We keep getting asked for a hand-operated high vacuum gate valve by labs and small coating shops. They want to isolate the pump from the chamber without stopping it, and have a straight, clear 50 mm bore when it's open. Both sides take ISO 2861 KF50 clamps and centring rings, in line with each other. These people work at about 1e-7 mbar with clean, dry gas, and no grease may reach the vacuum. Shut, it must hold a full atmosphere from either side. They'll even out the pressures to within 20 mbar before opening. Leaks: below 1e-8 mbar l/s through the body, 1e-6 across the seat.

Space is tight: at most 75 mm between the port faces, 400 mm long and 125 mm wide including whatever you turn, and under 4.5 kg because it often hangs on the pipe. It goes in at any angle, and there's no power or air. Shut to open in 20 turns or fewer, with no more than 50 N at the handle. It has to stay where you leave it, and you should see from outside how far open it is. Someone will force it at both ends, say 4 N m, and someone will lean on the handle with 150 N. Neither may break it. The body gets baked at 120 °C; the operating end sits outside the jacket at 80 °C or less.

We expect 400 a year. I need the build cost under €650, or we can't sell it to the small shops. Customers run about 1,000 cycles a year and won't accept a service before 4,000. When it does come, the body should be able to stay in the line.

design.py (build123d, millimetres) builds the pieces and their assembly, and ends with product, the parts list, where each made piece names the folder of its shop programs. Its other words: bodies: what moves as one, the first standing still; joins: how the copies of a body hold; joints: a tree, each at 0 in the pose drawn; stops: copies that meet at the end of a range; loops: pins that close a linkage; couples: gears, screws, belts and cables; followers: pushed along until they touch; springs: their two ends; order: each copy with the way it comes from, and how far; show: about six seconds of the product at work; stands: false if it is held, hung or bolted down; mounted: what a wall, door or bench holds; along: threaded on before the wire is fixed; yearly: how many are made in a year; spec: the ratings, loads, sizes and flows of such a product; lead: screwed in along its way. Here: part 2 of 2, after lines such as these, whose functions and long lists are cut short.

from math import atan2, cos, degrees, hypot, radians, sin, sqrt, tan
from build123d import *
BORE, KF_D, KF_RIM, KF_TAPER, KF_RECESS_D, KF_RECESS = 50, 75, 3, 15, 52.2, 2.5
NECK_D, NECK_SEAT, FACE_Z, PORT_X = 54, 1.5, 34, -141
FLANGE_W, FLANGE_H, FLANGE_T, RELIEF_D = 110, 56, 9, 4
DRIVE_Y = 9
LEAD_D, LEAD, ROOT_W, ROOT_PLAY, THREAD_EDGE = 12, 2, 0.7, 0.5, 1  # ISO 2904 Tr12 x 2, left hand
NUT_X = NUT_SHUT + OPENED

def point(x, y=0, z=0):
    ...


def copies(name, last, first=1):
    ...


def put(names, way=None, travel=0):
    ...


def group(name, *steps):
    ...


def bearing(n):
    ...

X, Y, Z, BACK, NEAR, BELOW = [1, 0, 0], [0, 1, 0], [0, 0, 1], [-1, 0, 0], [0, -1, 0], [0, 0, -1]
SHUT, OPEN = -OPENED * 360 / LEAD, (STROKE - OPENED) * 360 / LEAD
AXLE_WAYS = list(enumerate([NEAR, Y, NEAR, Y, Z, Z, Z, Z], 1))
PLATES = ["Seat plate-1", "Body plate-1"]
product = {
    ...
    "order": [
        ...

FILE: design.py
        group("mechanism",
              put("Bonnet-1"), put("Pivot post-1", BACK, 10), put("Guide bush-1", X, 15),
              group("stem",
                    put("Bellows base-1"), put("Bellows-1", X, 10), put("Stem-1", X, 70), put("Drive nut-1", X, 10),
                    put(copies("Nut screw", 3), X, 20), put("Base seal-1", BACK, 45),
                    {**put("Spindle-1", X, 24), "lead": -LEAD, "at": point(NUT_X, DRIVE_Y)}),
              put("@stem", X, 60),
              group("housing", put("Tube foot-1"), put("Drive tube-1", X, 15), put("Spindle bush-1", BACK, 70),
                    put("Spindle bush-2", X, 10)),
              put("@housing", X, 90), put(copies("Foot screw", 4), X, 100),
              put("Wave washer-1", X, 20), put("Spindle shim-1", X, 20), put("Circlip-1", X, 20),
              put("Slider-1", Z, 15), put("Indicator washer-1", Z, 10), put("Indicator screw-1", Z, 20),
              group("lever", put("Lever-1"), put(copies("Pivot bush", 2), Z, 10), put("Roller-1", Z, 10)), put("@lever", BACK, 30),
              put(copies("Link pin", 2), Z, 40), put(copies("Retaining ring", 2), BACK, 60),
              group("carriage",
                    put("Carriage-1"), *[put(f"Axle-{n}", way, 15) for n, way in AXLE_WAYS],
                    group("eye", put("Carriage eye-1"), put("Pivot bush-3", Z, 10)), put("@eye", X, 20), put("Lock nut-1", BACK, 10),
                    group("gate",
                          put("Gate-1"), put("Stop roller-1", BELOW, 15), put(copies("Gate pin", 2) + ["Stop pin-1"], Y, 60),
                          put(["Toggle link-1", "Toggle link-3"], NEAR, 20), put(["Toggle link-2", "Toggle link-4"], Y, 20),
                          put("Gate seal-1", Z, 10)),
                    put("@gate", Z, 20),
                    put(["Toggle pin-1", "Toggle pin-3"], NEAR, 25), put(["Toggle pin-2", "Toggle pin-4"], Y, 25),
                    put(copies("Return spring", 2), X, 40), put(copies("Set screw", 2), X, 20),
                    *[step for n, way in AXLE_WAYS[:4] for step in (
                        group(f"wheel {n}", put(f"Wheel-{n}"), put(bearing(n), way, 10)), put(f"@wheel {n}", way, 15))],
                    *[put(bearing(n), way, 15) for n, way in AXLE_WAYS[4:]], put(copies("Retaining ring", 12, 5), BACK, 8)),
              put("@carriage", BACK, 20), put("Lower link-2", Z, 30), put(copies("Link pin", 4, 3), Z, 40),
              put("Lower link-1", BELOW, 30), put(copies("Retaining ring", 4, 3), BACK, 12)),
        put("@mechanism", X, 190),
        put(copies("Bonnet washer", 6), BACK, 30), put(copies("Lock washer", 6), BACK, 30), put(copies("Bonnet screw", 6), BACK, 30),
        put(["Handwheel-1", "Hub-1", "Trim ring-1", "Handle pin-1", "Grip-1", "Grip cap-1"], X, 20),
        put("Hub washer-1", X, 70), put("Hub screw-1", X, 80),
    ],
    "show": [{"move": {"handwheel": OPEN}, "seconds": 2.5}, {"move": {"handwheel": SHUT}, "seconds": 3.5},
             {"move": {"handwheel": 0}, "seconds": 1}],
    "stands": False,
    "mounted": copies("Port stub", 2),
    "spec": {
        "mates": [["Port stub-1", "KF50 flange", point(PORT_X, 0, FACE_Z), Z],
                  ["Port stub-2", "KF50 flange", point(PORT_X, 0, -FACE_Z), BELOW]],
        "vacuum": [*PLATES, *copies("Side wall", 2), "End wall-1", *copies("Port stub", 2), "Body flange-1",
                   "Bonnet-1", "Bellows base-1", "Bellows-1", "Stem-1", "Gate-1"],
        "wetted": [f"{name}-1" for name in (
            "Seat plate", "Body plate", "Side wall", "End wall", "Port stub", "Body flange", "Gate stop", "Bonnet",
            "Bonnet seal", "Pivot post", "Guide bush", "Base seal", "Bellows base", "Bellows", "Stem", "Lever", "Pivot bush",
            "Roller", "Lower link", "Link pin", "Retaining ring", "Carriage", "Carriage eye", "Lock nut", "Gate", "Gate seal",
            "Toggle link", "Toggle pin", "Gate pin", "Stop pin", "Stop roller", "Return spring", "Set screw", "Wheel", "Axle",
            "Carriage bearing inner", "Carriage bearing outer")],
        "size": [357, FLANGE_W, 2 * FACE_Z], "grams": 3750, "mbar": 1e-8, "bar": 1.2,
        "bake_c": 150,  # of the body; drive and handwheel bear 100
        "flows": [{"of": "air", "bar": 1.2, "in": point(PORT_X, 0, FACE_Z - 4), "out": point(PORT_X, 0, 4 - FACE_Z),
                   "open": {"handwheel": OPEN}, "shut": {"handwheel": SHUT}, "bore": BORE}],
        "work": [{"drive": "handwheel", "by": "hand", "out": "carriage", "travel": 67, "newtons": 450}],
        "loads": [{"joint": "handwheel", "newton_metres": 5}, {"on": "Grip-1", "newtons": 200, "way": BELOW},  # a hand's full force
                  {"on": "Gate-1", "newtons": 1250, "way": BELOW}],  # the squeezed seal, and 1.2 bar within it
    },
}
